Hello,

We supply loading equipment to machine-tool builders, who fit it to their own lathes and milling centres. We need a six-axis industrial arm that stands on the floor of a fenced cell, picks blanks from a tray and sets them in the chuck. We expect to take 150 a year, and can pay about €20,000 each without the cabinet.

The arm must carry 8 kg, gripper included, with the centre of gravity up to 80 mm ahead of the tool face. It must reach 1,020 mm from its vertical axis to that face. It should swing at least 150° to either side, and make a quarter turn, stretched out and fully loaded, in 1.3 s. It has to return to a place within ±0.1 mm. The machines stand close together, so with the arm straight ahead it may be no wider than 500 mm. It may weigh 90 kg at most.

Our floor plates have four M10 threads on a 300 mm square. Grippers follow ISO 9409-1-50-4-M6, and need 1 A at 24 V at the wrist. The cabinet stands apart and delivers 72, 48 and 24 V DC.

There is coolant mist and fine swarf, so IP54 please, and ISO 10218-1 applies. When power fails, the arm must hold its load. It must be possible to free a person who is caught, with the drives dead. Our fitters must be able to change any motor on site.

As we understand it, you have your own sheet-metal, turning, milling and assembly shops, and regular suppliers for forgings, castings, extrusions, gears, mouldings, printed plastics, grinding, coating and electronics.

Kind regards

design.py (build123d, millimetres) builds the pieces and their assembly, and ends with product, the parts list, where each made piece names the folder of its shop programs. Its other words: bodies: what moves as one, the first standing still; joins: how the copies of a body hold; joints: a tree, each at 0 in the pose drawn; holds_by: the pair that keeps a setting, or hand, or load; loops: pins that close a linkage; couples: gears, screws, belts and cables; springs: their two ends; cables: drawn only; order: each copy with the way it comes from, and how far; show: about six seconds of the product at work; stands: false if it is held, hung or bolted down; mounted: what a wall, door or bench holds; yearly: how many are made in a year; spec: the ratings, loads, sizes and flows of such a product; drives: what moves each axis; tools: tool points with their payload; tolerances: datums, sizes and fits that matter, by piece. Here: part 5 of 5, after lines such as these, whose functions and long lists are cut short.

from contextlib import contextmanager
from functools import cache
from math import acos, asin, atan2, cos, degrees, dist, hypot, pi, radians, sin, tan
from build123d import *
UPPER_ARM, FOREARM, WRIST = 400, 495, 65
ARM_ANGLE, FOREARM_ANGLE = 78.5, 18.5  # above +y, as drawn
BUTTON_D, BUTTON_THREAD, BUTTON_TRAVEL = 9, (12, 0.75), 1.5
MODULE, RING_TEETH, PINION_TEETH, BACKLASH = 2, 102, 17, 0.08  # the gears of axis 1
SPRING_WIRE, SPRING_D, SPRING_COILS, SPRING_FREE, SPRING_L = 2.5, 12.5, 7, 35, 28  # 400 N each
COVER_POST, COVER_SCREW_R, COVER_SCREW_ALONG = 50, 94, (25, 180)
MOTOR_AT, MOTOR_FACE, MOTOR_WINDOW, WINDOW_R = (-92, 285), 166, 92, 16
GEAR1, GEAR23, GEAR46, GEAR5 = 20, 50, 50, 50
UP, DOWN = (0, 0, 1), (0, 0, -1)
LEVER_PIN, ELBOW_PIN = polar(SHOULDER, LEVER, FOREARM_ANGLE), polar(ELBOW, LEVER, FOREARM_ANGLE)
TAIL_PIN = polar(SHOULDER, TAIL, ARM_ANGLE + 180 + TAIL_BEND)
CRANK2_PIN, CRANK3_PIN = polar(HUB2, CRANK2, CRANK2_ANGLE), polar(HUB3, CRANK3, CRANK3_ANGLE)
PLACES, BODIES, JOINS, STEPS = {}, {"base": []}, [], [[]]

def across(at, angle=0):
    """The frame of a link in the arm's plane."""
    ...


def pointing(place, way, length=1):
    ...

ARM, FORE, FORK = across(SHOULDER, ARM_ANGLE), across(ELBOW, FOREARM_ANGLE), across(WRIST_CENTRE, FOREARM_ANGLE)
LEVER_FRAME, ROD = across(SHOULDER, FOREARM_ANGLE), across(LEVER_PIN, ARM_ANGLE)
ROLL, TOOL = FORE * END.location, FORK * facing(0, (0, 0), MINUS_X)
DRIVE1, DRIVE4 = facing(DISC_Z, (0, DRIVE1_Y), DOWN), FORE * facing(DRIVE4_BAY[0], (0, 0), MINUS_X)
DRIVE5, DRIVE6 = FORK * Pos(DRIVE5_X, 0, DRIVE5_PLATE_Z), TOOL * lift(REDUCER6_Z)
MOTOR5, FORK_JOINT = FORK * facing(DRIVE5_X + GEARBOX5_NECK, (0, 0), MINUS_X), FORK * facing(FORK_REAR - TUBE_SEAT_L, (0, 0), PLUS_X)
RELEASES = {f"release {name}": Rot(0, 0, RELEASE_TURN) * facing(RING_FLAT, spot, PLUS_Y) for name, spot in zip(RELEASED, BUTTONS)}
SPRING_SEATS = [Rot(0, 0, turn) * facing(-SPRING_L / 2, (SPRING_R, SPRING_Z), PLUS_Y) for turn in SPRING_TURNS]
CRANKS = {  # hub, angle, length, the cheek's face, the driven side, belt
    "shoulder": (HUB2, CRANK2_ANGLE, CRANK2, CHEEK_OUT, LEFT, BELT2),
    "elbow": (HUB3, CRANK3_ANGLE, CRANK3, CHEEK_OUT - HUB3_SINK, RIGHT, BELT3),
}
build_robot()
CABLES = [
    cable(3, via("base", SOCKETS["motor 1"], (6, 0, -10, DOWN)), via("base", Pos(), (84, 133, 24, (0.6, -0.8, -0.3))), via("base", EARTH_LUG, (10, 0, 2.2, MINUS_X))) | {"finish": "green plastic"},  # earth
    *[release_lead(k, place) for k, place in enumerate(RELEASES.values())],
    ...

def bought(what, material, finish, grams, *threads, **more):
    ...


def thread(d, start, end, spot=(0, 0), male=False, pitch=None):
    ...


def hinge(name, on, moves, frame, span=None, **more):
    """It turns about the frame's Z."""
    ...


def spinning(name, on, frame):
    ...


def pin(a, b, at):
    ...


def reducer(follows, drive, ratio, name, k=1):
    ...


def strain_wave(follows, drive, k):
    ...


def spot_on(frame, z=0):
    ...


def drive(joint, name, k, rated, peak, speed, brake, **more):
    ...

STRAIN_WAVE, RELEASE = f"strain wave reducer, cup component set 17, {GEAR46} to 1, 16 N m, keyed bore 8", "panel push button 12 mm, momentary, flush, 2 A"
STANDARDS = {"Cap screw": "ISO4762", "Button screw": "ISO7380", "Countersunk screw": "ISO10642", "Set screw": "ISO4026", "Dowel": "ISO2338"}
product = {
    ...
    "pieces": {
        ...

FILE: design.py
        "Hole plug": bought("ribbed push-in plug for a 22 mm hole", "TPE", "black rubber", 1.5),
        "Key hole plug": bought("ribbed push-in plug for a 12 mm hole", "TPE", "black rubber", 0.6),
        "Release switch": bought(RELEASE, "stainless steel 304", "stainless steel", 5, thread(BUTTON_THREAD[0], 0, -12, male=True, pitch=BUTTON_THREAD[1])),
        "Release button": bought(RELEASE, "stainless steel 304", "stainless steel", 0.8),
        "Magnet": bought("encoder magnet 6 x 3, neodymium, magnetised across its diameter", "neodymium", "nickel", 0.6),
        "Earth lug": bought("crimp ring terminal M4, for 1.5 mm2", "copper", "tin", 0.9),
        "Cover post": bought("hexagon standoff M4 x 50, male-female, brass", "brass", "nickel", 17, thread(4, 0, -8, male=True), thread(4, COVER_POST, COVER_POST - 10)),
        "Board post": bought("board standoff M3 x 10, male-female, brass", "brass", "nickel", 2.2, thread(3, 0, -6, male=True), thread(3, 10, 3)),
        "Motor spacer": bought("aluminium round spacer M5 x 38, plain, outside 10", "aluminium 6061", "aluminium", 5.8),
        "Board spacer 3": bought("round spacer M3 x 3, bore 3.2, outside 6, nylon", "PA6", "white plastic", 0.1),
        "Board spacer 10": bought("round spacer M3 x 10, bore 3.2, outside 6, nylon", "PA6", "white plastic", 0.2),
        "Motor socket": bought("motor panel socket M23, 3 power pins of 30 A, a leading earth pin and 4 signal pins, thread M20 x 1.5, IP67", "brass", "nickel", 45, thread(20, 0, -10, male=True, pitch=1.5)),
        "Signal socket": bought("signal panel socket M23, 12 pins of 8 A, thread M20 x 1.5, IP67", "brass", "nickel", 45, thread(20, 0, -10, male=True, pitch=1.5)),
        "Elbow socket": bought("hybrid panel socket M12, 63 V, 2 pins of 12 A and 6 of 2 A, thread M12 x 1, IP67", "brass", "nickel", 12, thread(12, 0, -9, male=True, pitch=1)),
        "Tool socket": bought("panel socket M8, 4 pins, 30 V, 3 A, thread M8 x 1, IP67", "brass", "nickel", 5, thread(8, 0, -7, male=True, pitch=1)),
        "Dust cap": bought("push-in sealing cap for an M8 socket", "LDPE", "black plastic", 0.8),
        "Straight plug": bought("moulded hybrid push-pull plug M12, straight, 63 V, 2 pins of 12 A and 6 of 2 A", "TPU", "black plastic", 14),
        "Angled plug": bought("moulded hybrid push-pull plug M12, angled, 63 V, 2 pins of 12 A and 6 of 2 A", "TPU", "black plastic", 16),
        "Cable gland": bought("short cable gland M12 x 1.5 without locknut, cable 3 to 6.5 mm, IP68", "brass", "nickel", 13, thread(12, 0, -6, male=True, pitch=1.5)),
        "Socket locknut": bought("locknut M12 x 1, 14 across, for a panel socket", "brass", "nickel", 1.5, thread(12, 0, 3, pitch=1)),
        "Gland locknut": bought("locknut M12 x 1.5, 14 across, for a cable gland", "brass", "nickel", 1.5, thread(12, 0, 3, pitch=1.5)),
        "Tapping screw": {"bought": "TAPPING 2.9x9.5"},
        **{name: {"bought": name.replace(kind, norm), "finish": "blackened steel"} for name in PLACES for kind, norm in STANDARDS.items() if name.startswith(kind)},
    },
    "bodies": BODIES,
    # Screws in metal are set with medium thread locker; covers, lids, caps and panels lie on a bead of soft sealant. Neither is drawn
    "joins": JOINS,
    "tolerances": {"together": [["Tube", "Tube flange"]]},
    "joints": [
        hinge("axis 1", "base", "turret", Pos(), [-170, 170]),
        # Axes 2 and 3 each have their whole range with the other set as "after" says; elsewhere the controller narrows it
        hinge("axis 2", "turret", "upper arm", ARM, [75 - ARM_ANGLE, 175 - ARM_ANGLE], after={"axis 3": -55}),  # 15 back to 85 forward
        hinge("axis 3", "upper arm", "forearm", FORE, [ARM_ANGLE - FOREARM_ANGLE - 150, ARM_ANGLE - FOREARM_ANGLE - 40], after={"axis 2": 23}),  # 150 to 40 between the links
        hinge("axis 4", "forearm", "tube", DRIVE4, [-170, 170]),
        hinge("axis 5", "tube", "wrist", FORK, [-115, 115]),
        hinge("axis 6", "wrist", "flange", TOOL, [-300, 300]),
        *[spinning(f"{joint} {part}", "turret", across(CRANKS[joint][0])) for joint in CRANKS for part in ("crank", "guide crank", "input")],
        *[spinning(f"{joint} rotor", "turret", across(MOTOR_AT)) for joint in CRANKS],
        spinning("shoulder coupler", "upper arm", across(TAIL_PIN)),
        spinning("lever", "upper arm", ARM),
        spinning("rod", "lever", ROD),
        spinning("elbow coupler", "lever", ROD),
        spinning("turret pinion", "turret", DRIVE1),
        spinning("turret rotor", "turret", DRIVE1),
        spinning("roll rotor", "forearm", DRIVE4),
        spinning("bend pinion", "tube", DRIVE5),
        spinning("bend rotor", "tube", MOTOR5),
        spinning("flange rotor", "wrist", DRIVE6),
        *[{"name": name, "type": "slide", "on": "base", "moves": name, "at": spot_on(place), "axis": pointing(place, DOWN), "range": [0, BUTTON_TRAVEL],
           "holds_by": [f"Release button-{k}", f"Release switch-{k}"]} for k, (name, place) in enumerate(RELEASES.items(), 1)],
    ],
    "springs": [{"copy": f"Gear spring-{k}", "from": ["base", spot_on(seat)], "to": ["base", spot_on(seat, SPRING_L)]} for k, seat in enumerate(SPRING_SEATS, 1)],
    "loops": [
        pin("shoulder coupler", "shoulder crank", CRANK2_PIN),
        pin("shoulder coupler", "shoulder guide crank", CRANK2_PIN),
        pin("rod", "forearm", ELBOW_PIN),
        pin("elbow coupler", "elbow crank", CRANK3_PIN),
        pin("elbow coupler", "elbow guide crank", CRANK3_PIN),
    ],
    "couples": [
        {"follows": "turret pinion", "drive": "axis 1", "ratio": -RING_TEETH / PINION_TEETH, "between": ["Turret pinion-1", "Ring gear-1"]},
        reducer("turret rotor", "turret pinion", GEAR1, "Turret gearbox"),
        *[reducer(f"{joint} input", f"{joint} crank", GEAR23, "Crank gearbox", k) for k, joint in enumerate(CRANKS, 1)],
        *[{"follows": f"{joint} rotor", "drive": f"{joint} input", "between": [f"Motor pulley-{k}", f"Crank pulley-{k}"], "belt": f"{joint.title()} belt-1"} for k, joint in enumerate(CRANKS, 1)],
        strain_wave("roll rotor", "axis 4", 1),
        {"follows": "bend pinion", "drive": "axis 5", "between": ["Bend pinion-1", "Wrist pulley-1"], "belt": "Bend belt-1"},
        reducer("bend rotor", "bend pinion", GEAR5, "Bend gearbox"),
        strain_wave("flange rotor", "axis 6", 2),
    ],
    "drives": [  # rated: the motor's running torque, which it keeps up to the axis's top speed, less a tenth for planetary gears or a quarter for strain wave ones; peak: the driver's current limit
        drive("axis 1", "Turret motor", 1, 60, 105, 170, True),  # 1.1 N m x 120 at 3,400 rpm; the driver keeps rated and peak under the counter gear's 124 N m
        drive("axis 2", "Crank motor", 1, 180, 230, 100, True),  # 2.39 N m x 62.5 at the crank, x 1.43 to 2.89 by the linkage; 3,000 rpm at most
        drive("axis 3", "Crank motor", 2, 100, 130, 170, True, **{"with": "axis 2"}),  # 2.39 N m x 62.5 at the crank, x 0.83 to 1.35 by the linkage from 70 below level to 40 above; 2,400 rpm
        drive("axis 4", "Wrist motor", 1, 13, 21, 500, True),  # 0.4 N m x 50, 4,170 rpm; loaded, the controller slows it to 90 near its ends
        drive("axis 5", "Bend motor", 1, 13, 21, 500, True),  # 0.32 N m x 50, 4,170 rpm
        drive("axis 6", "Wrist motor", 2, 7.5, 11, 700, True),  # 0.28 N m x 50, 5,830 rpm
    ],
    "tools": [{"on": "Tool flange-1", "at": spot_on(TOOL, WRIST), "payload_kg": 8}],
    # The cabinet holds the mains supply, a fuse for each rail, the drivers of motors 1 to 3 and the two-channel stop circuit.
    # At a stop the drivers brake the arm and all six brakes close; 0.5 s later contactors cut the 72 and 48 V. Without current every brake holds.
    # At the drivers of motors 2 and 3, contacts that close without current short the windings. A capacitor holds them open for 2 s after a stop or a power cut; the drivers start only once they are open.
    # Earth comes in by the leading pin of each motor socket and goes on to that motor's frame; a lead from the socket of motor 1 goes to the base plate's own screw.
    # 72 V, 7 A, 12 A and 12 A, from three drivers: motors 1 to 3, each by its own socket and a hybrid cable that also brings back its encoder.
    # 48 V, 6 A (10 A for a second), by the signal socket and the turret board: the drivers in motors 4, 5 and 6, one after the other, with their RS-485 bus. Each feeds its own brake.
    # 24 V, 0.4 A, through the stop circuit: brake 1, by its motor's cable.
    # 24 V, 3 A, by the signal socket to the turret board, where it branches; a stop doesn't cut it:
    #   1.7 A go back out through the stop circuit's contacts, and in again to brakes 2 and 3; the board has a switch and a fast clamp for each.
    #   0.1 A, behind F1 (0.5 A): the board's regulator and processor.
    #   0.75 A, behind F2 (1.5 A): along the wrist's cable to the drivers' logic.
    # 24 V, 1.2 A, the tool's own feed from the cabinet, behind F3 (2 A) and in its own core: the driver of motor 4 switches and reads the elbow's tool socket, that of motor 6 the wrist's two.
    # Brake release: while one of the four buttons in the base ring is held, it puts the 24 V from the signal socket on its brakes, past stop circuit, processor and drivers' logic:
    #   on brake 1 by a diode at its motor socket, whose feed from the cabinet has a diode too; on brakes 2 and 3 by the turret board; on brakes 4 to 6 by a core of the wrist's cable.
    #   Without mains, a 24 V battery on the signal socket does the same. The arm must be held or slung before brake 2 or 3 is released.
    # 3.3 V, 0.1 A, from that regulator: the encoders of axis 1, both cranks and the elbow, read by the turret board; the driver of motor 5 feeds and reads that of axis 5.
    # Every motor's encoder counts whole turns without power, so axes 4 and 6 need none on their outputs.
    "cables": CABLES,
    "order": STEPS[0],
    "show": [
        {"move": {"axis 1": -60, "axis 2": 30, "axis 3": -30, "axis 5": 60}, "seconds": 1.2},
        {"move": {"axis 2": 58, "axis 3": -42, "axis 5": 55}, "seconds": 0.8},
        {"move": {"axis 2": 25, "axis 3": -35}, "seconds": 0.7},
        {"move": {"axis 1": 115, "axis 4": 90, "axis 5": -40, "axis 6": 180}, "seconds": 1.5},
        {"move": {"axis 2": 50, "axis 3": -68, "axis 5": 0}, "seconds": 0.8},
        {"move": {f"axis {k}": 0 for k in range(1, 7)}, "seconds": 1.5},
    ],
    "stands": False,
    "mounted": ["Base plate-1"],
    "spec": {"grams": 78000, "volts": 72, "ip": 54, "mates": [["Tool flange-1", "PCD 50"], ["Base plate-1", "holes 300"]]},
}
